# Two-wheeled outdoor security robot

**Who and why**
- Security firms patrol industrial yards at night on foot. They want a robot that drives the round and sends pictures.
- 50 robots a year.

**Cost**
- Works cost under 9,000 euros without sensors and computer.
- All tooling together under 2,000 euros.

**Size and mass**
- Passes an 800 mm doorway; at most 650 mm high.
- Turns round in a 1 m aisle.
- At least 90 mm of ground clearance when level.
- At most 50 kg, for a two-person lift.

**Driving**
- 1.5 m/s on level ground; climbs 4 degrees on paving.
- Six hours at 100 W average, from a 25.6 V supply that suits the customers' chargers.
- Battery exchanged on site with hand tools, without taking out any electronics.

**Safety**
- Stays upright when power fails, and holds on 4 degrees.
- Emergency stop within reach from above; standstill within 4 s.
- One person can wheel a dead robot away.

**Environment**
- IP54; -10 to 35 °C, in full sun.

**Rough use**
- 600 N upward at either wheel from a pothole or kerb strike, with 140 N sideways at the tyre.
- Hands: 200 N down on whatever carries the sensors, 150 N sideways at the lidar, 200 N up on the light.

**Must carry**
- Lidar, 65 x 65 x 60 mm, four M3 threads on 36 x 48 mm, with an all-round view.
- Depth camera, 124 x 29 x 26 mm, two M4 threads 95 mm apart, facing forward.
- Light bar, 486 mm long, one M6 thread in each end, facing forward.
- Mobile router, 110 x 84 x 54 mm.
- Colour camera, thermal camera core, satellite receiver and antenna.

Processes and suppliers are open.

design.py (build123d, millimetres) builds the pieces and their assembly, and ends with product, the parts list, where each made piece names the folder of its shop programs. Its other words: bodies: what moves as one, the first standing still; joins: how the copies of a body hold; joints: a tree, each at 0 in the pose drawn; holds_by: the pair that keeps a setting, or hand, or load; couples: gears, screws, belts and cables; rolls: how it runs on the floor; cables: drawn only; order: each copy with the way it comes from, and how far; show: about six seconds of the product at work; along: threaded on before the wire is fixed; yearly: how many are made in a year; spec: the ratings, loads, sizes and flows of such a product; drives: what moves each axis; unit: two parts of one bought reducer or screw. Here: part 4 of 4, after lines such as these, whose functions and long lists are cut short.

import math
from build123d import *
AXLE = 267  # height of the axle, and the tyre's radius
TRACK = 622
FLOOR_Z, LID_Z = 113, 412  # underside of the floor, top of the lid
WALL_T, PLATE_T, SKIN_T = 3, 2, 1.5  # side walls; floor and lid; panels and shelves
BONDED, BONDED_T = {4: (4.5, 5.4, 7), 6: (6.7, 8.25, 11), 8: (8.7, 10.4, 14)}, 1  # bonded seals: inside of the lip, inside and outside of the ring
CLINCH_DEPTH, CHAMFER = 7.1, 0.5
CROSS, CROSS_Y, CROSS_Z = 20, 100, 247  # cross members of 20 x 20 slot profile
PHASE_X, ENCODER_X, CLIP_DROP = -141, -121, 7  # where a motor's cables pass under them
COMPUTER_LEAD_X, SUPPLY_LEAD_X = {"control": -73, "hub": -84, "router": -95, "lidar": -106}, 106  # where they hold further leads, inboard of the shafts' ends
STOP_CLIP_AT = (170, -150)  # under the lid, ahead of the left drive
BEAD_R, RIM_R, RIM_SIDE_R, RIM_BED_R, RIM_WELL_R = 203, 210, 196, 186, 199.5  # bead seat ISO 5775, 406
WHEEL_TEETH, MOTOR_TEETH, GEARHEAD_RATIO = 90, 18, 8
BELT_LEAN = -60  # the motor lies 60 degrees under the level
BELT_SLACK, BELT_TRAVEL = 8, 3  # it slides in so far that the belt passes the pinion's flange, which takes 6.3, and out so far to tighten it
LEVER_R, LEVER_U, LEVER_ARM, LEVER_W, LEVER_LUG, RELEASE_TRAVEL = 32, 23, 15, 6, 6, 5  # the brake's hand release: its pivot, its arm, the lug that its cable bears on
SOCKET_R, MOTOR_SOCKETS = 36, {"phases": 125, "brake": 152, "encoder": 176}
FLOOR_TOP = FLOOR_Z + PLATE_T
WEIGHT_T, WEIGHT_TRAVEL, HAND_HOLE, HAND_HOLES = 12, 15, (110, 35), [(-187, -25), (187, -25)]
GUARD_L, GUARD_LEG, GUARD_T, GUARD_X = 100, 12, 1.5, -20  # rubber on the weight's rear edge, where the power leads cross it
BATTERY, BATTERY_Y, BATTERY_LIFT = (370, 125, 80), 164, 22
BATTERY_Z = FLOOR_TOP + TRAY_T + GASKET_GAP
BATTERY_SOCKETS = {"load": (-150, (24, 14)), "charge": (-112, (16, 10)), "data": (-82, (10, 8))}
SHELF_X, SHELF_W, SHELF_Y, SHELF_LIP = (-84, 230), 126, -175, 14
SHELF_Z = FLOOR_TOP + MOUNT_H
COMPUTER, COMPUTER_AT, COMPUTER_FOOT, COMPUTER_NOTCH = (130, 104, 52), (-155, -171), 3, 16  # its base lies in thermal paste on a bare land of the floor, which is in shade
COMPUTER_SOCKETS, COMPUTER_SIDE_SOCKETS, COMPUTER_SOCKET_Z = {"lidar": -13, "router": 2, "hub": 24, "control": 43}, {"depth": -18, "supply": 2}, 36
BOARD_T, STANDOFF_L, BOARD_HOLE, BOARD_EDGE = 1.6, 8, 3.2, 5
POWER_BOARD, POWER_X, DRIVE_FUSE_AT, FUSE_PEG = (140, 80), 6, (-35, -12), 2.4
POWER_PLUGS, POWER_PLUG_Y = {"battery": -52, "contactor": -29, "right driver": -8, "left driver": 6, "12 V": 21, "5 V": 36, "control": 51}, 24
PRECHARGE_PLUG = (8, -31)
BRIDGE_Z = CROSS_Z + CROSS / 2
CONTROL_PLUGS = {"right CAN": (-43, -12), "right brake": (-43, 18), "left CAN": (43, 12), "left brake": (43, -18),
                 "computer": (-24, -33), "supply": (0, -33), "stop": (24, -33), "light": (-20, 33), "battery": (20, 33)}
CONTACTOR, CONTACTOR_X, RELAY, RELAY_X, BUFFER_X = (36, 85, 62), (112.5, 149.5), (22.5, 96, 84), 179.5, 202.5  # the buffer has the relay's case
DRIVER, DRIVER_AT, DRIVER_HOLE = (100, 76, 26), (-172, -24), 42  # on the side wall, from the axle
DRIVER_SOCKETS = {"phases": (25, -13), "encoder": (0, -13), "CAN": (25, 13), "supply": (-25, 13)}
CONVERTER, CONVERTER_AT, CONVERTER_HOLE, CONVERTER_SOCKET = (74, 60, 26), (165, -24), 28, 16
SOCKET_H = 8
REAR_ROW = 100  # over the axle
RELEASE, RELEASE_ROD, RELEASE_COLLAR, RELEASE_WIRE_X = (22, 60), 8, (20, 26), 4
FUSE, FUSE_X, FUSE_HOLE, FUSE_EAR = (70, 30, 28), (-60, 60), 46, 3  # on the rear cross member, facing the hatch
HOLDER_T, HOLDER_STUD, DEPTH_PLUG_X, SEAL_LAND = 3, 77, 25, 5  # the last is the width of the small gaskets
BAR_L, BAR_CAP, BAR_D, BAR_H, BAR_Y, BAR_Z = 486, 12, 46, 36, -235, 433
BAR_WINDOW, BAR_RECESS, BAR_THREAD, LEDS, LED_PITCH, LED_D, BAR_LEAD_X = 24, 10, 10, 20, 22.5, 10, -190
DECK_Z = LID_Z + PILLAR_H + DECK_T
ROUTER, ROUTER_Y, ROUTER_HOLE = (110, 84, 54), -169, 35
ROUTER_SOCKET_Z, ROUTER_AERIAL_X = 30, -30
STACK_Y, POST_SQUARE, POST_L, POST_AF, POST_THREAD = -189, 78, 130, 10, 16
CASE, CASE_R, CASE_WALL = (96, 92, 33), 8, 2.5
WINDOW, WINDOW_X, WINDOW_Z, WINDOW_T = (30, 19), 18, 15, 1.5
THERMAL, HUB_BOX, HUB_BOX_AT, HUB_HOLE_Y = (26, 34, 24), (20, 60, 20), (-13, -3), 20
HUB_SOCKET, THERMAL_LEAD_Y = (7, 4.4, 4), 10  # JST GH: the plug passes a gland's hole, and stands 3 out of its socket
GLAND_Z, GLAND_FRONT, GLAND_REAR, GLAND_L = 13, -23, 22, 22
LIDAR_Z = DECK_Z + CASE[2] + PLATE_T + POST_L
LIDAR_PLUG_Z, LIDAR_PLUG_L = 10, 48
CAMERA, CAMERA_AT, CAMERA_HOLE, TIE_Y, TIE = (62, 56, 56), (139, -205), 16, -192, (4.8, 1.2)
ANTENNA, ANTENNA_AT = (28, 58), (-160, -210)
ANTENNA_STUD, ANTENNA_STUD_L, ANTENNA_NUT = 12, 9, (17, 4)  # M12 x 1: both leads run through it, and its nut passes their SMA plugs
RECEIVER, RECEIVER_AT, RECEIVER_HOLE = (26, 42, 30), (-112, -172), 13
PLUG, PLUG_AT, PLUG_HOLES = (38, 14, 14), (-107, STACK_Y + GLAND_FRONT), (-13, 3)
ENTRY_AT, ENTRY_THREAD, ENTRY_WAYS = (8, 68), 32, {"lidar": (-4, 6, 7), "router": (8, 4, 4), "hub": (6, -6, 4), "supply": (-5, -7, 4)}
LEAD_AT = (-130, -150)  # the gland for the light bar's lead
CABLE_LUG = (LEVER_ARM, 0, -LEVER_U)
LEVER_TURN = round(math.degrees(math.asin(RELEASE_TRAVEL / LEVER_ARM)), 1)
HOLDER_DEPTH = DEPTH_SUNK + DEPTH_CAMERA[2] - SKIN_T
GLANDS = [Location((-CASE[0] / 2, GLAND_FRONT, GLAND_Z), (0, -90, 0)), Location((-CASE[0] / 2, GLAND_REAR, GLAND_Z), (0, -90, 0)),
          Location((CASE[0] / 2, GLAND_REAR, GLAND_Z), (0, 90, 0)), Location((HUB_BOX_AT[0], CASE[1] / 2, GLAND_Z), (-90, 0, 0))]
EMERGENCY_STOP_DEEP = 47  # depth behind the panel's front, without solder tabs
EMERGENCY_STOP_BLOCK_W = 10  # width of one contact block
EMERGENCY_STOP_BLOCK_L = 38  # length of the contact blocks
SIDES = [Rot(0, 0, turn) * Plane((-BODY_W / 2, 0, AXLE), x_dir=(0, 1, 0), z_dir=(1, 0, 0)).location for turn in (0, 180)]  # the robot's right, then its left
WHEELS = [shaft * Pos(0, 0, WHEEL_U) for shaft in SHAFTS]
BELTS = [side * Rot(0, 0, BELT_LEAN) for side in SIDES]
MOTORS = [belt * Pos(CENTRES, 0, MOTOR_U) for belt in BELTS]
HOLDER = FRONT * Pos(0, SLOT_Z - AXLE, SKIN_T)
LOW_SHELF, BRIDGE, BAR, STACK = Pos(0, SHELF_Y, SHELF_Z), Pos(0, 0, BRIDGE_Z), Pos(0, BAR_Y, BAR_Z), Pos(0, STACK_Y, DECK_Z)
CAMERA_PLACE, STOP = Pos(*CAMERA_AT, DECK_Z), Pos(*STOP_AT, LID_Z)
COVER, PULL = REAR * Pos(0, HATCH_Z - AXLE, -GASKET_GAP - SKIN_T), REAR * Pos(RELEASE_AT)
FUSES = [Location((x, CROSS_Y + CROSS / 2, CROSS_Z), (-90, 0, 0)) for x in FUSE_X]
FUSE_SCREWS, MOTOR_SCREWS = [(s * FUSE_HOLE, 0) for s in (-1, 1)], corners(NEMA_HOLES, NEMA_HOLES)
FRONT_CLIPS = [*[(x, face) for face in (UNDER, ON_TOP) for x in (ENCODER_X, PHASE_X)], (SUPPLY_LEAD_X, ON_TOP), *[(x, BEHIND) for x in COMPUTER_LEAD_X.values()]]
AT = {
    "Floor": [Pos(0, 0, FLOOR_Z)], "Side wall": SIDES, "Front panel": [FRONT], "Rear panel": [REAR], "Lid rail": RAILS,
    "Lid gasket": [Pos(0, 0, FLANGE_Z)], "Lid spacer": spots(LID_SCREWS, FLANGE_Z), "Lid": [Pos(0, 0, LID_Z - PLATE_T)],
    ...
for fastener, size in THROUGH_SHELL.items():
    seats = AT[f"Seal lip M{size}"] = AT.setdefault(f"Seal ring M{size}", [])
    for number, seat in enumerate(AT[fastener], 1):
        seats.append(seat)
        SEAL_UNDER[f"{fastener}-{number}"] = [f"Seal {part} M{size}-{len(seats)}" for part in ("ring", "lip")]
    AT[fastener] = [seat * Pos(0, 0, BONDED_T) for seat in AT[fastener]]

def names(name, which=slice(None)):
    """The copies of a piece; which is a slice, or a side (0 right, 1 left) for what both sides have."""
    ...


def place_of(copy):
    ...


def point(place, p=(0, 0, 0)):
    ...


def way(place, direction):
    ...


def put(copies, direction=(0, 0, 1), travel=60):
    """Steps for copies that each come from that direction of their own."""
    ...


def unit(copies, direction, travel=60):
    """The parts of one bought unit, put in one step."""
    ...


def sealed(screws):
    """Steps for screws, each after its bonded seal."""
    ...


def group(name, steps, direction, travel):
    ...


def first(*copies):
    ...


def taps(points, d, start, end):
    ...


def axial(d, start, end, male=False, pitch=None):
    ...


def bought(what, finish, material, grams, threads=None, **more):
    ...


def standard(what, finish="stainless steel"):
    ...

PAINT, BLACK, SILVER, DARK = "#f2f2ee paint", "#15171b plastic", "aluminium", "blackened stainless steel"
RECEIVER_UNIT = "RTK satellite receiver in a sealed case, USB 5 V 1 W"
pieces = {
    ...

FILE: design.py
    "Antenna nut": bought("hex lock nut M12x1, 17 across flats, 4 high", "nickel", "brass", 4.7, [axial(ANTENNA_STUD, 0, ANTENNA_NUT[1], pitch=1)]),
    "Receiver": bought(RECEIVER_UNIT, "#9c2742 plastic", "ABS", 30, taps([(0, s * RECEIVER_HOLE) for s in (-1, 1)], 3, 0, 7)), "Receiver socket": bought(RECEIVER_UNIT, "#16302b plastic", "PA6", 5),
    "Deck plug": bought("keyed two-pole power plug and socket, screw mount", "#c9cf5a plastic", "PA6", 10, taps([(x, 0) for x in PLUG_HOLES], 3, 0, 7)),
    "Router": bought("outdoor mobile router with an SMA antenna socket, powered over Ethernet, 5 W", "#676d77 plastic", "ASA", 190, taps([(s * ROUTER_HOLE, 0) for s in (-1, 1)], 4, 0, 8)),
    "Cable entry": bought("flat split cable gland M32 x 1.5, four sealed ways, IP66", "light grey plastic", "PA6", 11, [axial(ENTRY_THREAD, -10, -0.5, True, 1.5)]),
    "Entry nut": bought("gland lock nut M32 x 1.5", "light grey plastic", "PA6", 4, [axial(ENTRY_THREAD, 0, 6, pitch=1.5)]),
    "Gland": bought("split cable gland M12 x 1.5, for leads with their plugs on, IP66", BLACK, "PA6", 3, [axial(12, -8, -0.5, True, 1.5)]), "Lead gland": standard("GLAND M12", BLACK),
    **{name: bought("hex lock nut M12x1.5, 15 across flats, 2.8 high", BLACK, "PA6", 0.4, [axial(12, 0, 2.8, pitch=1.5)]) for name in ("Gland nut", "Lead gland nut")},
    "Lidar post": bought("female-female hexagon standoff M6 x 130, 10 across flats, aluminium, cut to order", "black anodised", "aluminium 6061", 28, [axial(6, 0, POST_THREAD), axial(6, POST_L, POST_L - POST_THREAD)]),
    # fasteners; all that see the weather are stainless, but the foot screws of the lidar's posts are zinc-plated steel of class 8.8. A screw that has no locking nut is set with medium threadlocker, but those of lid and hatch with grease
    **{name: bought("blind self-clinching nut M4, stainless, hole 5.4, 11.2 long", "stainless steel", "stainless steel 303", 1.3, [axial(4, -0.9, CLINCH_DEPTH)])
       for name in ("Floor nut", "Seam nut", "Panel nut", "Top nut", "Hatch nut", "Rail nut", "Lid nut")},
    **{f"Seal {part} M{d}": bought(f"bonded seal M{d}, {bore:g} x {outside:g} x {BONDED_T}, stainless and nitrile", finish, material, grams[d])
       for d, (bore, _, outside) in BONDED.items()
       for part, finish, material, grams in (("ring", DARK, "stainless steel 316", {4: 0.12, 6: 0.32, 8: 0.54}), ("lip", "black rubber", "rubber", {4: 0.009, 6: 0.023, 8: 0.033}))},
    **{name: bought("spacer ring 4.3 x 8 x 2", "stainless steel", "stainless steel 304", 0.6) for name in ("Lid spacer", "Hatch spacer")},
    **{name: bought("thick washer DIN 7349 M6, 6.4 x 17 x 3", finish, "stainless steel 304", 4.6) for name, finish in (("Spacer washer", DARK), ("Plate washer", "stainless steel"))},
    **{name: standard("ISO7380 M4x8") for name in ("Fuse screw", "Bracket screw", "Router screw", "Camera screw")},
    **{name: standard("ISO7380 M4x10", DARK) for name in ("Side screw", "Seam screw", "Unit screw")}, "Depth camera screw": standard("ISO7380 M4x10"),
    **{name: standard("ISO7380 M4x12", DARK) for name in ("Lid screw", "Hatch screw")}, "Skid screw": standard("ISO10642 M4x14"),
    **{name: standard("ISO7380 M6x16", DARK) for name in ("Cross screw", "Spacer screw")}, "Handle screw": standard("ISO7380 M6x12"),
    **{name: standard("ISO7380 M4x6") for name in ("Lower mount screw", "Shelf screw")}, "Upper mount screw": standard("ISO7380 M4x5"),
    "Inner housing screw": standard("ISO4762 M5x12"), "Pulley screw": standard("ISO4762 M5x16"), "Motor screw": standard("ISO4762 M5x20"), "Cam screw": standard("ISO4762 M5x10"),
    "Strap washer": standard("ISO7089 M5"), "Computer stud": standard("STUD M4x12"),
    **{name: standard("ISO10511 M4") for name in ("Rail stud nut", "Holder nut", "Computer nut")},
    "Board screw": standard("ISO7380 M3x6"), "Post screw": standard("ISO7380 M6x12"), "Foot screw": standard("ISO7380 M6x50", "zinc steel"), "Lidar screw": standard("ISO7380 M3x6", DARK),
    "Sensor screw": standard("ISO7380 M3x10"), "Deck screw": standard("ISO7380 M3x8"),
    "Hub screw": standard("ISO10642 M8x25"), "Housing screw": standard("ISO7380 M6x20", DARK), "Housing nut": standard("ISO7040 M6"), "Plate screw": standard("ISO4762 M6x20"),
    "Weight bolt": standard("ISO7380 M8x30"), "Weight washer": standard("ISO7089 M8"), "Weight nut": standard("ISO7040 M8"),
    "Battery stud": standard("STUD M5x15"), "Strap nut": standard("ISO7040 M5"), "Rail stud": standard("STUD M4x10"), "Holder stud": standard("STUD M4x10", PAINT),
    "Board standoff": standard("STANDOFF M3x8", "zinc steel"),
    "Light bar screw": standard("ISO4762 M6x10"), **{name: standard("ISO7380 M8x16") for name in ("Lower pillar screw", "Upper pillar screw")},
}

SIDE_NAMES = ("right", "left")
WHEEL_PIECES = ("Hub", "Rim", "Rim tape", "Inner tube", "Tyre", "Valve cap", "Outer spoke", "Inner spoke", "Nipple", "Hub cap", "Hub screw",
                "Wheel shaft", "Shaft key", "Shaft sleeve", "Wheel pulley", "Locknut", "Bearing inner ring", "V ring")
PINION_PIECES = ("Gearhead output", "Motor key", "Motor pulley", "Pulley washer", "Pulley screw")
GEARMOTOR_PIECES = ("Gearhead", "Gearhead output", "Motor stator", "Motor rotor", "Motor brake", "Brake lever", "Motor encoder")
X, BACK_X, Y, BACK_Y, Z, BACK_Z = (1, 0, 0), (-1, 0, 0), (0, 1, 0), (0, -1, 0), (0, 0, 1), (0, 0, -1)


def drive_steps(s):
    """A side wall with its shaft, bearings, belt and gearmotor."""
    n, word, inward, outward = lambda name: names(name, s), SIDE_NAMES[s], way(SIDES[s], Z), way(SIDES[s], BACK_Z)
    bearings = list(zip(n("Bearing inner ring"), n("Bearing outer ring")))
    return [
        *first(*n("Side wall")),
        # The outer bearing is pressed onto the bare shaft by its inner ring, and then slides into its housing.
        *group(word + " housing", [*first(*n("Outer housing")), *put(n("O ring")), *group(word + " shaft", [*first(*n("Wheel shaft")), *unit(list(bearings[0]), inward, 120)], inward, 110),
                                   *put(n("Circlip"), Z, 110), *put(n("Shaft seal"), BACK_Z, 90), *put(n("V ring"), BACK_Z, 90), *put(n("Shaft key")[:1], Z, 20)], outward, 120),
        *sealed(n("Housing screw")), *put(n("Housing nut")),
        *put(n("Shaft sleeve")[:1], Z, 110), *put(n("Shaft key")[1:], Z, 20), *put(n("Wheel pulley"), Z, 100), *put(n("Shaft sleeve")[1:]),
        *unit(list(bearings[1]), inward), *put(n("Locknut")), *put(n("Plate spacer"), Z, 100), *put(n("Spacer washer")), *put(n("Spacer screw")), *put(n("Belt"), Z, 100),
        *group(word + " plate", [*first(*n("Drive plate")), *put(n("Inner housing")), *put(n("Inner housing screw"))], inward, 60), *put(n("Plate washer")), *put(n("Plate screw")),
        # The pinion goes into the slack belt at the slots' inner end; the cam then tightens the belt, and the motor's screws are closed.
        {"group": word + " motor", "steps": [*first(*[c for p in GEARMOTOR_PIECES for c in n(p)]), *put(n("Motor key"), Z, 20), *put(n("Motor pulley"), BACK_Z), *put(n("Pulley washer")), *put(n("Pulley screw"))]},
        {"put": [f"@{word} motor"], "path": [way(BELTS[s], (-BELT_SLACK, 0, 0)), way(BELTS[s], (0, 0, 80))]},
        *put(n("Nut plate"), X, 70), *put(n("Belt cam")), *put(n("Cam screw")),
        *[{"put": [c], "path": [way(MOTORS[s], move) for move in ((0, 0, 25), (x / 4, y / 4, 0), (0, 0, 180))]} for c, (x, y) in zip(n("Motor screw"), MOTOR_SCREWS)],
        *put(n("Motor driver")), *put(names(("Converter 5 V", "Converter 12 V")[s])), *sealed(n("Unit screw")),
    ]


def wheel_steps(s):  # each spoke is threaded through its flange and swung to the rim, and tube and tyre are levered over the rim; here they come straight
    n = lambda name: names(name, s)
    return [
        *first(*n("Hub")), *put(n("Inner spoke") + n("Outer spoke"), BACK_Z, 220), *put(n("Rim"), Z, 80), *put(n("Nipple"), Z, 40),
        *put(n("Rim tape")), *put(n("Inner tube"), Z, 90), *put(n("Tyre"), Z, 90), *put(n("Valve cap"), BACK_Z, 20),
    ]


THROUGH_HATCH = [[0, 0, BATTERY_LIFT], [0, 170, 0]]
MEMBER_CLIPS = names("Cable clip")[:len(FRONT_CLIPS)], names("Cable clip")[len(FRONT_CLIPS):]
order = [
    *first("Floor-1"), *put(names("Floor nut") + names("Seam nut"), Z, 20), *put(names("Battery stud") + names("Computer stud"), BACK_Z),
    *put(names("Pendulum weight")), *put(names("Edge guard")), *sealed(names("Weight bolt")), *put(names("Weight washer")), *put(names("Weight nut")),
    *put(names("Battery tray")), *put(names("Battery pad")[:2]),
    *[step for k in range(4) for step in unit([f"Mount rubber-{k + 1}", f"Mount lower plate-{k + 1}", f"Mount upper plate-{k + 1}"], Z)], *sealed(names("Lower mount screw")),
    *group("electronics", [*first("Electronics shelf-1"), *put(names("Board standoff")[:4] + names("Rail stud"), BACK_Z),
                           *put(names("Power board")), *put(names("Board screw")[:4]), *put(names("Top hat rail")), *put(names("Rail stud nut")), *put(names("Contactor") + names("Stop relay") + names("Supply buffer"))], Z, 120),
    *put(names("Upper mount screw")),
    *[step for s in (0, 1) for step in group(SIDE_NAMES[s] + " side", drive_steps(s), Z, 320) + put(names("Side screw", s)[6:9])],
    *group("controller", [*first("Controller shelf-1"), *put(names("Board standoff")[4:], BACK_Z), *put(names("Controller board")), *put(names("Board screw")[4:]),
                          *[step for k in range(2) for step in group(f"cross member {k + 1}", [*first(f"Cross member-{k + 1}"), *put(names("Slot nut")[k::2][:1], BACK_X, 240), *put(names("Slot nut")[k::2][1:], X, 240),
                                                                                       *[step for c in MEMBER_CLIPS[k] for step in put([c], X if place_of(c).position.X > 0 else BACK_X, 200)]], BACK_Z, 40)
                            + put(names("Shelf screw")[k::2])],
                          *[step for k, end in ((2, BACK_X), (1, BACK_X), (3, X), (4, X)) for step in put([f"Fuse nut-{k}"], end, 260)], *put(names("Main fuse") + names("Charge fuse")), *put(names("Fuse screw"))], Z, 200),
    *sealed(names("Cross screw")),
    *[step for s in (0, 1) for step in group(SIDE_NAMES[s] + " rail", [*first(*names("Lid rail", s)), *put(names("Rail nut", s))], Z, 40) + put(names("Side screw", s)[9:])],
    *group("front", [*first("Front panel-1"), *put(names("Panel nut", 0) + names("Top nut", 0), Z, 15), *put(names("Holder stud"), BACK_Z),
                     *group("depth camera", [*first("Camera holder-1"), *put(names("Camera gasket"), BACK_Z), *unit(["Depth camera-1", "Depth camera glass-1"], BACK_Y), *put(names("Depth camera screw"))], Y, 50), *put(names("Holder nut"))], BACK_Y, 90),
    *group("rear", [*first("Rear panel-1"), *put(names("Panel nut", 1) + names("Top nut", 1) + names("Hatch nut"), Z, 15), *unit(["Main switch-1", "Main switch knob-1"], BACK_Y), *unit(["Release body-1", "Release rod-1"], BACK_Y),
                    *put(names("Charge socket") + names("Vent"), BACK_Z), *put(names("Switch nut") + names("Release nut") + names("Socket nut") + names("Vent nut")), *put(names("Release knob"), BACK_Z),
                    *put(names("Handle")), *sealed(names("Handle screw"))], Y, 90),
    *put(names("Side screw", 0)[:6] + names("Side screw", 1)[:6] + names("Seam screw")), *put(names("Skid")), *put(names("Skid screw")),
    *put(names("Computer"), Z, 320), *put(names("Computer nut"), Z, 100), *put(names("Lid gasket")), *put(names("Lid spacer")),
    {"group": "lid", "steps": [
        *first("Lid-1"), *put(names("Lid nut")),
        *put(names("Cable entry") + names("Lead gland")), *put(names("Entry nut") + names("Lead gland nut")),
        *unit(["Stop button body-1", "Stop button head-1"], Z), *put(names("Stop button nut"), BACK_Z), *put(names("Stop button contacts") + names("Lid clip"), BACK_Z),
        *put(names("Deck pillar") + names("Router")), *sealed(names("Lower pillar screw") + names("Router screw")),
        *put(names("Right bracket") + names("Left bracket")), *put(names("Bracket screw")),
        *group("deck", [
            *first("Sensor deck-1"),
            *group("sensor housing", [*first("Sensor housing-1"), *put(names("Sensor window")), *put(names("Gland")), *put(names("Gland nut"), Z, 15)], Z, 50),
            {"put": names("Thermal camera"), "path": [[0, 8, 0], [0, 0, 60]]}, *put(names("Sensor hub")), *put(names("Sensor screw")),
            *put(names("Housing gasket")), *put(names("Housing plate")), *put(names("Lidar post")), *put(names("Foot screw")),
            *group("lidar", [*first("Lidar plate-1"), *unit(["Lidar body-1", "Lidar dome-1"], BACK_Z), *put(names("Lidar screw")), *put(names("Lidar plug"))], Z, 90), *put(names("Post screw")),
            *unit(["Camera-1", "Camera lens-1"], Z), *put(names("Camera screw")), {"put": names("Cable tie"), "in_place": "tied"},
            *unit(["Receiver-1", "Receiver socket-1"], Z), *put(names("Deck plug") + names("Antenna")), *put(names("Deck screw") + names("Antenna nut"))], Z, 60),
        *put(names("Upper pillar screw"))]},
    # The lid comes straight down, and its screws squeeze the gasket. The light bar covers the front row, so it goes on last and comes off first.
    {"put": ["@lid"], "from": list(Z), "travel": 60}, *sealed(names("Lid screw")),
    {"put": [c for p in ("housing", "reflector", "LEDs") for c in names("Light bar " + p)], "path": [[0, 0, 3], [0, -80, 0]]}, *put(names("Light bar screw")),
    # The battery and its straps go through the hatch, over the tray's edge and the studs.
    {"put": names("Battery"), "path": THROUGH_HATCH},
    *[step for k in (1, 2) for step in ({"group": f"strap {k}", "steps": [*first(f"Battery strap-{k}"), *put([f"Battery pad-{k + 2}"], BACK_Z, 100)]}, {"put": [f"@strap {k}"], "path": THROUGH_HATCH})],
    *put(names("Strap washer"), Z, 30), *put(names("Strap nut"), Z, 30),
    *group("hatch", [*first("Hatch-1"), *put(names("Hatch gasket")), *put(names("Hatch spacer"))], Y, 40), *sealed(names("Hatch screw")),
    *[step for s in (0, 1) for step in group(SIDE_NAMES[s] + " wheel", wheel_steps(s), way(SIDES[s], BACK_Z), 120) + put(names("Hub cap", s)) + put(names("Hub screw", s))],
]

joins = [
    # Clinch nuts, studs and standoffs are no interference fits: the sheet flows into an undercut, which isn't drawn, and this is done before coating
    *[[c, "Floor-1", "press"] for c in names("Floor nut") + names("Seam nut") + names("Battery stud") + names("Computer stud")],
    *[[c, panel, "press"] for s, panel in enumerate(("Front panel-1", "Rear panel-1")) for c in names("Panel nut", s) + names("Top nut", s)],
    *[[c, f"Lid rail-{s + 1}", "press"] for s in (0, 1) for c in names("Rail nut", s)],
    *[[c, "Rear panel-1", "press"] for c in names("Hatch nut")], *[[c, "Lid-1", "press"] for c in names("Lid nut")], *[[c, "Front panel-1", "press"] for c in names("Holder stud")],
    *[[c, "Electronics shelf-1", "press"] for c in names("Board standoff")[:4] + names("Rail stud")], *[[c, "Controller shelf-1", "press"] for c in names("Board standoff")[4:]],
    *[[c, f"Cross member-{s + 1}", "clamp"] for s in (0, 1) for c in MEMBER_CLIPS[s]], ["Lid clip-1", "Lid-1", "glue"], ["Edge guard-1", "Pendulum weight-1", "glue"],
    *[["Lid gasket-1", c, "glue"] for c in ("Front panel-1", "Rear panel-1", "Lid rail-1", "Lid rail-2", "Side wall-1", "Side wall-2")],
    ["Hatch gasket-1", "Hatch-1", "glue"], ["Camera gasket-1", "Camera holder-1", "glue"], ["Housing gasket-1", "Sensor housing-1", "glue"],
    *[[f"Battery pad-{k}", "Battery tray-1", "glue"] for k in (1, 2)], *[[f"Battery pad-{k + 2}", f"Battery strap-{k}", "glue"] for k in (1, 2)],
    ["Sensor window-1", "Sensor housing-1", "glue"], ["Cable tie-1", "Camera-1", "tie"],
    *[[c, "Top hat rail-1", "snap"] for c in names("Contactor") + names("Stop relay") + names("Supply buffer")],
    # Screws hold these seams. They are laid in sealant, which also fills the reliefs at the shell's corners; it is listed as glue and not drawn
    *[["Floor-1", c, "glue"] for c in ("Front panel-1", "Rear panel-1")], ["Camera holder-1", "Front panel-1", "glue"], ["Sensor housing-1", "Sensor deck-1", "glue"],
    *[[f"Side wall-{k}", c, "glue"] for k in (1, 2) for c in ("Floor-1", "Front panel-1", "Rear panel-1", f"Lid rail-{k}")],
    *[[c, f"Side wall-{s + 1}", "glue"] for s in (0, 1) for c in names("Spacer washer", s)],  # anaerobic sealant, also under the screws' heads; metal bears on metal
    *[[f"Tyre-{k}", f"Rim-{k}", "press"] for k in (1, 2)],  # the air in the tube holds the beads on their seats
    *[join for s in (0, 1) for join in (
        [f"Shaft seal-{s + 1}", f"Outer housing-{s + 1}", "press"], [f"Circlip-{s + 1}", f"Outer housing-{s + 1}", "snap"], [f"V ring-{s + 1}", f"Wheel shaft-{s + 1}", "press"],
        *[[c, f"Wheel shaft-{s + 1}", "press"] for c in names("Bearing inner ring", s)], [f"Rim tape-{s + 1}", f"Rim-{s + 1}", "glue"])],
]


def cable(d, finish, *corners, bend=3.3):
    """A cable along straight runs, its corners rounded to so many diameters."""
    run = [Vector(p) for p in corners]
    ways = [(b - a).normalized() for a, b in zip(run, run[1:])]
    through = [(run[0], ways[0])]
    for p, a, b in zip(run[1:], ways, ways[1:]):
        back = bend * d * math.tan(math.radians(a.get_angle(b)) / 2)
        through += [(p - a * back, a), (p + b * back, b)]
    through.append((run[-1], ways[-1]))
    return hanging(d, finish, *through)


def hanging(d, finish, *through):
    return {"d": d, "finish": finish, "through": [["body", [round(v, 2) for v in p], [round(v, 4) + 0.0 for v in Vector(w).normalized()]] for p, w in through]}


def at_height(p, z):
    return p[0], p[1], z


def turned(s, *corners):
    """The corners of a run on the right side, or the same run on the left."""
    return [(-x, -y, z) if s else (x, y, z) for x, y, z in corners]


RED, SHEATH, GREY, TEAL = "red rubber", "black rubber", "grey rubber", "#1f7280 rubber"
LOW_LANE, UNDER_LANE, OVER_LANE = FLOOR_TOP + WEIGHT_T + GUARD_T + 3.5, CROSS_Z - 18, 300  # on the weight's edge guard; under the cross members, clear of the raised battery; over the controller
LANE_FRONT, LANE_REAR, POLE = -98, 93, 3.6  # where runs rise ahead of the motors and behind them; half the pitch of an XT60 plug
TOP_LANE, CLIP_Y, LID_LANE = CROSS_Z + CROSS / 2 + CLIP_DROP, CROSS_Y - CROSS / 2 - CLIP_DROP, LID_Z - PLATE_T - CLIP_DROP  # through the clips on the cross members, between them, and under the lid
TURN_Y, LOOP_X = 75, 80  # where a run leaves the top lane; how far the lid's loops reach
power = {name: (POWER_X + x, SHELF_Y + y, SHELF_Z + STANDOFF_L + BOARD_T) for name, (x, y) in {**{name: (x, POWER_PLUG_Y) for name, x in POWER_PLUGS.items()}, "precharge": PRECHARGE_PLUG}.items()}
control = {name: (*p, BRIDGE_Z + STANDOFF_L + BOARD_T) for name, p in CONTROL_PLUGS.items()}
computer = {**{name: point(AT["Computer"][0], (x, COMPUTER[1] / 2 + SOCKET_H, COMPUTER_SOCKET_Z)) for name, x in COMPUTER_SOCKETS.items()},
            **{name: point(AT["Computer"][0], (COMPUTER[0] / 2 + SOCKET_H, y, COMPUTER_SOCKET_Z)) for name, y in COMPUTER_SIDE_SOCKETS.items()}}
battery = {name: (x, BATTERY_Y, BATTERY_Z + BATTERY[2] + SOCKET_H) for name, (x, _) in BATTERY_SOCKETS.items()}
driver = {name: point(AT["Motor driver"][0], (*p, DRIVER[2] + SOCKET_H)) for name, p in DRIVER_SOCKETS.items()}
motor = {name: point(MOTORS[0] * Rot(0, 0, 90 - BELT_LEAN), (SOCKET_R, 0, z)) for name, z in MOTOR_SOCKETS.items()}
entry = {name: (ENTRY_AT[0] + x, ENTRY_AT[1] + y, LID_Z) for name, (x, y, _) in ENTRY_WAYS.items()}
five, twelve = ([point(AT[name][0], (s * CONVERTER_SOCKET, 0, CONVERTER[2] + SOCKET_H)) for s in (-1, 1)] for name in ("Converter 5 V", "Converter 12 V"))
contactor, second, relay, buffer = ([point(place, (0, s * (size[1] / 2 - 10), size[2] - 16 + SOCKET_H)) for s in (-1, 1)]
                                    for place, size in zip(AT["Contactor"] + AT["Stop relay"] + AT["Supply buffer"], (CONTACTOR, CONTACTOR, RELAY, RELAY)))
fuse, charge_fuse = ([point(place, (s * (FUSE[0] / 2 + 4), 0, FUSE[2] / 2)) for s in (-1, 1)] for place in FUSES)
switch = [point(AT["Main switch"][0], (s * 30, 0, 16)) for s in (-1, 1)]
charge = [point(AT["Charge socket"][0], (s * 3, 0, 16)) for s in (-1, 1)]
stop = point(STOP, (EMERGENCY_STOP_BLOCK_W / 2, -EMERGENCY_STOP_BLOCK_L / 2 + 5, 8 - EMERGENCY_STOP_DEEP))
depth = point(HOLDER, (DEPTH_PLUG_X, 0, HOLDER_DEPTH))
glands = [point(STACK * gland, (0, 0, GLAND_L)) for gland in GLANDS]
HUB_SIDES, WIRE_Z, PLUG_Z = [HUB_BOX_AT[0] + s * HUB_BOX[0] / 2 for s in (-1, 1)], DECK_Z + GLAND_Z, DECK_Z + PLUG[2] / 2
ROW_Z, FUSE_Y, BESIDE = AXLE + REAR_ROW, fuse[0][1], computer["depth"][0] + 14  # the rear panel's row; the fuses' terminals; between the computer and the power board


def beside(p, x=0, y=0):
    return p[0] + x, p[1] + y, p[2]


def arch(d, finish, a, b, z):
    """Up from one socket, across at that height, and down into the other."""
    return cable(d, finish, a, at_height(a, z), at_height(b, z), b)


def along_floor(plug, z=UNDER_LANE):
    """From a plug of the power board, under both motors, and up ahead of the battery."""
    x = plug[0]
    return [plug, at_height(plug, 190), (x, LANE_FRONT, 190), (x, LANE_FRONT, LOW_LANE), (x, LANE_REAR, LOW_LANE), (x, LANE_REAR, z)]


def into_computer(name, z):
    x, y, low = computer[name]
    if name in COMPUTER_LEAD_X:  # down through its clip
        return [(COMPUTER_LEAD_X[name], -CLIP_Y, z), (COMPUTER_LEAD_X[name], -CLIP_Y, UNDER_LANE), (x, -CLIP_Y, low), computer[name]]
    return [(BESIDE, y, z), (BESIDE, y, low), computer[name]]


def release_cables(s):
    """A Bowden cable: its sheath from the pull to a brake's lug, and its wire from the pull's rod to the lever."""
    lever, side = AT["Brake lever"][s], 2 * s - 1
    lug, (rod, pull) = point(lever, CABLE_LUG), [point(PULL, (side * RELEASE_WIRE_X, 0, z)) for z in (RELEASE_COLLAR[1], RELEASE[1])]
    sheath = cable(4, SHEATH, pull, (pull[0], 130, ROW_Z), (95 * side, 80, ROW_Z), (95 * side, lug[1], ROW_Z), (95 * side, *lug[1:]), lug, bend=10)
    ends = ["brake release", rod, list(BACK_Y)], [f"{SIDE_NAMES[s]} brake lever", point(lever, (LEVER_ARM, 0, -1.5)), way(lever, Z)]
    return [sheath, {"d": 1.5, "finish": "stainless steel", "through": [ends[0], *sheath["through"], ends[1]]}]


def drive_cables(s):
    (_, phase_y, z), encoder_y, can_y = driver["phases"], driver["encoder"][1], driver["CAN"][1]
    motor_y, can, brake = motor["phases"][1], control["right CAN"], control["right brake"]
    return [
        cable(6, "orange rubber", *turned(s, driver["phases"], (PHASE_X, phase_y, z), (PHASE_X, motor_y, z), at_height(motor["phases"], z), motor["phases"])),
        cable(4, GREY, *turned(s, driver["encoder"], (ENCODER_X, encoder_y, z), (ENCODER_X, 22, z), (motor["encoder"][0], 22, z), at_height(motor["encoder"], z), motor["encoder"])),
        cable(3, SHEATH, *turned(s, motor["brake"], at_height(motor["brake"], 242), (-75, motor_y, 242), (-75, motor_y, 295), (-75, brake[1], 295), at_height(brake, 295), brake)),
        cable(4, "purple rubber", *turned(s, driver["CAN"], (PHASE_X, can_y, TOP_LANE), (PHASE_X, -TURN_Y, TOP_LANE), (ENCODER_X, -55, OVER_LANE), at_height(can, OVER_LANE), can)),
        *release_cables(s),
    ]


plus, minus = [beside(power["battery"], s * POLE) for s in (1, -1)]
load, fill = ([beside(battery[name], s * pole) for s in (1, -1)] for name, pole in (("load", 5), ("charge", 3)))
# Rails
#   25.6 V, 40 A: battery (protection board, thermistor) -> main fuse -> main switch -> power board, on 6 mm2 wires.
#   Charge, 28.8 V, 10 A: rear socket -> 15 A fuse -> the battery's charge port, on 2.5 mm2 wires.
#   24 V drives, 30 A fuse: power board -> two contactors in series -> power board -> two motor drivers, 2.5 mm2 each; 10 A steady, 20 A peak in the phases.
#     A contact of the stop relay first charges this rail through 9.4 ohms; a relay on the power board then lets the contactors close, on a step of under 3 V.
#     The stop relay resets only while both contactors' mirror contacts report them open.
#   24 V control, 5 A fuse: power board -> supply buffer -> controller board: 3.3 V 0.2 A for its logic, two brakes at 0.2 A, stop relay and contactor coils 0.3 A,
#     and the light bar, 1.7 A behind a 2.5 A fuse of its own.
#   12 V, 8 A: 12 V converter (7.5 A fuse). Its 6 A output feeds the computer, 25 W, which feeds the router (5 W) over Ethernet and the depth camera (3 W) over USB;
#     its 2 A output feeds the lidar (6.5 W) by the supply lead of the lidar's cable.
#   5 V, 5 A: 5 V converter (3 A fuse) -> deck plug -> sensor hub -> colour camera 3 W, thermal camera 1 W, receiver 1 W. The antenna has a lead to the receiver and one to the router.
# Each motor: phases (orange, 3 x 1.5 mm2) and encoder (grey) to its driver; brake (black) to a switch of the controller; driver to controller by CAN (purple).
# Stopping
#   The stop button's two channels go to the stop relay. It tells the controller at once, and drops the contactors and the brakes' supply after 3 s.
#   The controller holds the speed to what the pendulum stops in that time: 2.1 m/s on the level, 1.1 down 3 degrees, 0.5 down 5.
#   If the battery drops out, the buffer holds logic, contactors and brakes (18 W with the light off) for 11 s.
#   The controller sees its supply sag and stops the robot by the motors, whose choppers take the energy.
#   Should the brakes close at speed all the same, they slip at 8 N m in all, under what the pendulum answers: the body swings onto its front skids, and the robot stops from 2.1 m/s within 3 m.
#   At rest they hold 9.6 N m, or 5 degrees. The pull on the rear panel lifts both, so that a dead robot is wheeled by its handles.
cables = [
    cable(5, RED, load[0], at_height(load[0], CROSS_Z), (load[0][0], FUSE_Y, CROSS_Z), fuse[0]),
    cable(5, RED, fuse[1], (-4, FUSE_Y, CROSS_Z), (-4, FUSE_Y, OVER_LANE), (-70, switch[1][1], OVER_LANE), (-70, *switch[1][1:]), switch[1]),
    cable(5, RED, *along_floor(plus), (PHASE_X, CLIP_Y, 222), (PHASE_X, CLIP_Y, 290), (-190, switch[0][1], 330), (-190, *switch[0][1:]), switch[0]),
    cable(5, SHEATH, *along_floor(minus, 215), (-110, LANE_REAR, 215), (load[1][0], 125, UNDER_LANE), at_height(load[1], UNDER_LANE), load[1]),
    cable(3.5, RED, charge[1], (charge[1][0], FUSE_Y, ROW_Z), (charge[1][0], FUSE_Y, CROSS_Z), charge_fuse[1]),
    cable(3.5, RED, charge_fuse[0], (9, FUSE_Y, CROSS_Z), (9, 180, CROSS_Z), (-93, 180, CROSS_Z), at_height(fill[0], CROSS_Z), fill[0]),
    cable(3.5, SHEATH, charge[0], (charge[0][0], 200, ROW_Z), (charge[0][0], 200, 285), (fill[1][0], 200, 285), at_height(fill[1], 285), fill[1]),
    cable(4, GREY, battery["data"], at_height(battery["data"], OVER_LANE), (battery["data"][0], 90, OVER_LANE), at_height(control["battery"], OVER_LANE), control["battery"]),
    arch(5, RED, beside(power["contactor"], POLE), beside(contactor[1], -10), 222),
    arch(5, RED, beside(contactor[1], 1), beside(second[1], -1), 215),
    arch(5, RED, beside(power["contactor"], -POLE), beside(second[1], 10), 232),
    cable(6, RED, power["right driver"], at_height(power["right driver"], 180), (power["right driver"][0], driver["supply"][1], 180), (power["right driver"][0], *driver["supply"][1:]), driver["supply"]),
    cable(6, RED, *along_floor(power["left driver"]), (105, LANE_REAR, UNDER_LANE), (105, 150, UNDER_LANE), *turned(1, (-105, *driver["supply"][1:]), driver["supply"])),
    cable(4, RED, power["12 V"], at_height(power["12 V"], 180), (power["12 V"][0], twelve[1][1], 180), (power["12 V"][0], *twelve[1][1:]), twelve[1]),
    cable(4, RED, power["5 V"], at_height(power["5 V"], 175), (power["5 V"][0], -126, 200), (power["5 V"][0], -126, TOP_LANE), (ENCODER_X, -126, TOP_LANE), (ENCODER_X, five[0][1], TOP_LANE), five[0]),
    cable(4, RED, power["control"], at_height(power["control"], 180), (power["control"][0], -192, 180), (power["control"][0], -192, 262), at_height(buffer[0], 262), buffer[0]),
    cable(4, RED, buffer[1], at_height(buffer[1], OVER_LANE), (170, -105, OVER_LANE), (0, -105, OVER_LANE), at_height(control["supply"], OVER_LANE), control["supply"]),
    cable(4, "yellow rubber", beside(twelve[0], y=-3), (200, twelve[0][1] - 3, twelve[0][2]), (180, computer["supply"][1], twelve[0][2]), *into_computer("supply", twelve[0][2])),
    *drive_cables(0), *drive_cables(1),
    # the stop relay's precharge contact and the coils' feed go by the power board; coils and mirror contacts are wired on from one contactor to the next
    cable(4, "yellow rubber", beside(relay[0], 5), at_height(beside(relay[0], 5), 250), (92, relay[0][1], 250), (92, relay[0][1], 175), at_height(power["precharge"], 175), power["precharge"]),
    arch(3, "yellow rubber", beside(relay[0], -5), beside(second[0], 2), 232),
    arch(3, "yellow rubber", beside(second[0], -8), beside(contactor[0], 8), 212),

    cable(4, "yellow rubber", beside(relay[1], -5), at_height(beside(relay[1], -5), 310), (control["stop"][0], -80, 310), at_height(control["stop"], 310), control["stop"]),
    cable(4, GREY, control["computer"], at_height(control["computer"], 310), (COMPUTER_LEAD_X["control"], control["computer"][1], 310), *into_computer("control", 310)),
    cable(4, SHEATH, depth, (depth[0], computer["depth"][1], depth[2]), *into_computer("depth", depth[2])),
    # From the lid; each has a dog-leg, the slack to raise the lid 250 mm and reach the plugs. Clips keep that slack away from the shafts' ends and the belts.
    cable(4, "yellow rubber", stop, (stop[0], -45, stop[2]), (STOP_CLIP_AT[0], -120, LID_LANE), (STOP_CLIP_AT[0], -185, LID_LANE), (STOP_CLIP_AT[0], -185, 370), (50, -185, 370), (50, -185, 330),
          at_height(beside(relay[1], 5), 330), beside(relay[1], 5)),
    cable(4, SHEATH, (BAR_LEAD_X, BAR_Y + BAR_D / 2, BAR_Z), (BAR_LEAD_X, LEAD_AT[1], BAR_Z), (*LEAD_AT, BAR_Z), (*LEAD_AT, 370), (LEAD_AT[0], -205, 370), (-75, -205, 370), (-75, -205, 320),
          (-75, control["light"][1], 320), at_height(control["light"], 320), control["light"]),
    cable(4, TEAL, five[1], (-SUPPLY_LEAD_X, five[1][1], TOP_LANE), (-SUPPLY_LEAD_X, TURN_Y, TOP_LANE), (-SUPPLY_LEAD_X, TURN_Y, 380), (-SUPPLY_LEAD_X, -40, 380), (entry["supply"][0], -40, 380),
          at_height(entry["supply"], 380), at_height(entry["supply"], 428), (-30, 0, 456), (-88, -115, PLUG_Z + 3), (-140, -140, PLUG_Z + 2), (-140, PLUG_AT[1], PLUG_Z), (PLUG_AT[0] - PLUG[0] / 2, PLUG_AT[1], PLUG_Z)),
    cable(4, TEAL, (HUB_BOX_AT[0], STACK_Y + HUB_BOX_AT[1] + HUB_BOX[1] / 2, WIRE_Z), (HUB_BOX_AT[0], -100, WIRE_Z), (entry["hub"][0], 20, 462), at_height(entry["hub"], 432), at_height(entry["hub"], 330),
          (LOOP_X, entry["hub"][1], 330), (LOOP_X, -30, 330), *into_computer("hub", 330)),
    cable(4, TEAL, point(AT["Router"][0], (0, ROUTER[1] / 2 + SOCKET_H, ROUTER_SOCKET_Z)), (0, -100, LID_Z + ROUTER_SOCKET_Z), (34, 10, 436), (34, 50, 436), at_height(entry["router"], 436), at_height(entry["router"], 355),
          (LOOP_X, entry["router"][1], 355), (LOOP_X, -20, 355), *into_computer("router", 355)),
    # The lidar's cable runs down behind the left rear post, held by two ties that aren't drawn.
    cable(7, SHEATH, point(AT["Lidar plug"][0], (0, 0, LIDAR_PLUG_L)), *[(x, y, LIDAR_Z - LIDAR_PLUG_Z) for x, y in ((0, -80), (49, -80), (49, -143))], (49, -143, 505), at_height(entry["lidar"], 480),
          at_height(entry["lidar"], 345), (LOOP_X, entry["lidar"][1], 345), (LOOP_X, -25, 345), (COMPUTER_LEAD_X["lidar"], -25, 345), *into_computer("lidar", 345)),
    cable(4, "yellow rubber", at_height(entry["lidar"], LID_Z - 10), at_height(entry["lidar"], 385), (entry["lidar"][0], 125, 385), (SUPPLY_LEAD_X, 125, 385), (SUPPLY_LEAD_X, -TURN_Y, 385), (SUPPLY_LEAD_X, -TURN_Y, TOP_LANE),
          (SUPPLY_LEAD_X, twelve[0][1] + 3, TOP_LANE), beside(twelve[0], y=3)),
    # on the deck
    hanging(3, SHEATH, ((PLUG_AT[0] + PLUG[0] / 2, PLUG_AT[1], WIRE_Z - 2), X), (glands[0], X), ((HUB_SIDES[0], *glands[0][1:]), X)),
    cable(4, SHEATH, (RECEIVER_AT[0] + RECEIVER[0] / 2, *glands[1][1:]), (HUB_SIDES[0], *glands[1][1:])),
    hanging(4, SHEATH, ((CAMERA_AT[0] - CAMERA[0] / 2, -184, WIRE_Z + 8), (-3, 1, 0)), (glands[2], BACK_X), ((HUB_SIDES[1], *glands[2][1:]), BACK_X)),
    cable(3, SHEATH, point(AT["Thermal camera"][0], (0, THERMAL[1] / 2, GLAND_Z - CASE_WALL)), (WINDOW_X, STACK_Y + THERMAL_LEAD_Y, WIRE_Z), (HUB_SIDES[1], STACK_Y + THERMAL_LEAD_Y, WIRE_Z)),
    cable(2.5, SHEATH, beside((*ANTENNA_AT, DECK_Z - ANTENNA_STUD_L), 1.5), beside((*ANTENNA_AT, 452), 1.5), (-110, -120, 452), (-38, -120, 452), (-38, -120, 510), (*RECEIVER_AT, 532), (*RECEIVER_AT, DECK_Z + RECEIVER[2] + 10)),
    cable(2.5, SHEATH, beside((*ANTENNA_AT, DECK_Z - ANTENNA_STUD_L), -1.5), beside((*ANTENNA_AT, LID_Z + ROUTER_SOCKET_Z), -1.5), (-110, -105, LID_Z + ROUTER_SOCKET_Z), (ROUTER_AERIAL_X, -105, LID_Z + ROUTER_SOCKET_Z),
          point(AT["Router"][0], (ROUTER_AERIAL_X, ROUTER[1] / 2 + SOCKET_H, ROUTER_SOCKET_Z))),
]

product = {
    "name": "Two-wheeled outdoor security robot",
    "yearly": 50,
    "pieces": pieces,
    "bodies": {"body": ["Floor-1"],
               **{f"{word} wheel": [c for p in WHEEL_PIECES for c in names(p, s)] for s, word in enumerate(SIDE_NAMES)},
               **{f"{word} pinion": [c for p in PINION_PIECES for c in names(p, s)] for s, word in enumerate(SIDE_NAMES)},
               **{f"{word} rotor": names("Motor rotor", s) for s, word in enumerate(SIDE_NAMES)},
               **{f"{word} brake lever": names("Brake lever", s) for s, word in enumerate(SIDE_NAMES)},
               "brake release": ["Release rod-1", "Release knob-1"]},
    "joins": joins,
    "joints": [{"name": f"{word} {part}", "type": "hinge", "on": "body", "moves": f"{word} {part}", "at": point(place[s]), "axis": [1, 0, 0]}
               for s, word in enumerate(SIDE_NAMES) for part, place in (("wheel", SIDES), ("pinion", MOTORS), ("rotor", MOTORS))]
    + [{"name": "brake release", "type": "slide", "on": "body", "moves": "brake release", "at": point(PULL), "axis": [0, 1, 0], "range": [0, RELEASE_TRAVEL], "holds_by": ["Release rod-1", "Release body-1"]}]
    + [{"name": f"{word} brake lever", "type": "hinge", "on": "body", "moves": f"{word} brake lever", "at": point(place), "axis": way(place, Y), "range": [0, LEVER_TURN]}
       for word, place in zip(SIDE_NAMES, AT["Brake lever"])],
    # The belts run on 90 and 18 teeth, 5 : 1; with the gearheads, 40 : 1.
    "couples": [couple for s, word in enumerate(SIDE_NAMES) for couple in (
        {"follows": f"{word} pinion", "drive": f"{word} wheel", "between": names("Motor pulley", s) + names("Wheel pulley", s), "belt": f"Belt-{s + 1}"},
        {"follows": f"{word} rotor", "drive": f"{word} pinion", "ratio": GEARHEAD_RATIO, "between": names("Motor rotor", s) + names("Gearhead output", s), "unit": True},
        {"follows": f"{word} brake lever", "drive": "brake release", "ratio": LEVER_TURN / RELEASE_TRAVEL, "cable": True})],
    # Each motor could give 17 N m steadily. The body answers 10.3 N m in all at 30 degrees of pitch, and 11.8 on a slope of 5, where the ground falls away under its low edge.
    # The controller keeps the pitch within 30 degrees of the ground; the peak is for turning on the spot.
    "drives": [{"joint": f"{word} wheel", "by": names("Motor stator", s) + names("Motor rotor", s), "rated": 10, "peak": 20, "speed": 450, "brake": True} for s, word in enumerate(SIDE_NAMES)],
    # The body's mass centre hangs 60 mm under the axle, so it stands without power. It climbs 5 degrees on paving and 3 on gravel, and takes no kerbs or deep snow.
    "rolls": {"along": [0, -1, 0], "wheels": [["right wheel", "Tyre-1"], ["left wheel", "Tyre-2"]]},
    "cables": cables,
    "order": order,
    "show": [{"light": True, "seconds": 0.5}, {"move": {"roll": 1200}, "seconds": 3}, {"move": {"roll": 0}, "seconds": 2.5}],
    "spec": {"size": [698, None, 645], "grams": 36000, "volts": 25.6, "watts": 100, "run_hours": 6, "ip": 54,
             "loads": [*[{"joint": f"{word} wheel", "newton_metres": 20} for word in SIDE_NAMES],
                       {"on": "Hub-1", "newtons": 600, "way": [0, 0, 1], "at": point(WHEELS[0])},  # a kerb, at three times the wheel's share of the weight
                       {"on": "Rim-1", "newtons": 140, "way": [1, 0, 0], "at": [-TRACK / 2, 0, AXLE - RIM_SIDE_R]},  # the tyre slides sideways
                       {"on": "Sensor deck-1", "newtons": 200, "way": [0, 0, -1], "at": [-165, -200, DECK_Z]},  # a hand, here and in the next two
                       {"on": "Lidar plate-1", "newtons": 150, "way": [1, 0, 0], "at": [0, STACK_Y, LIDAR_Z]},
                       {"on": "Light bar housing-1", "newtons": 200, "way": [0, 0, 1], "at": point(BAR)}]},
}
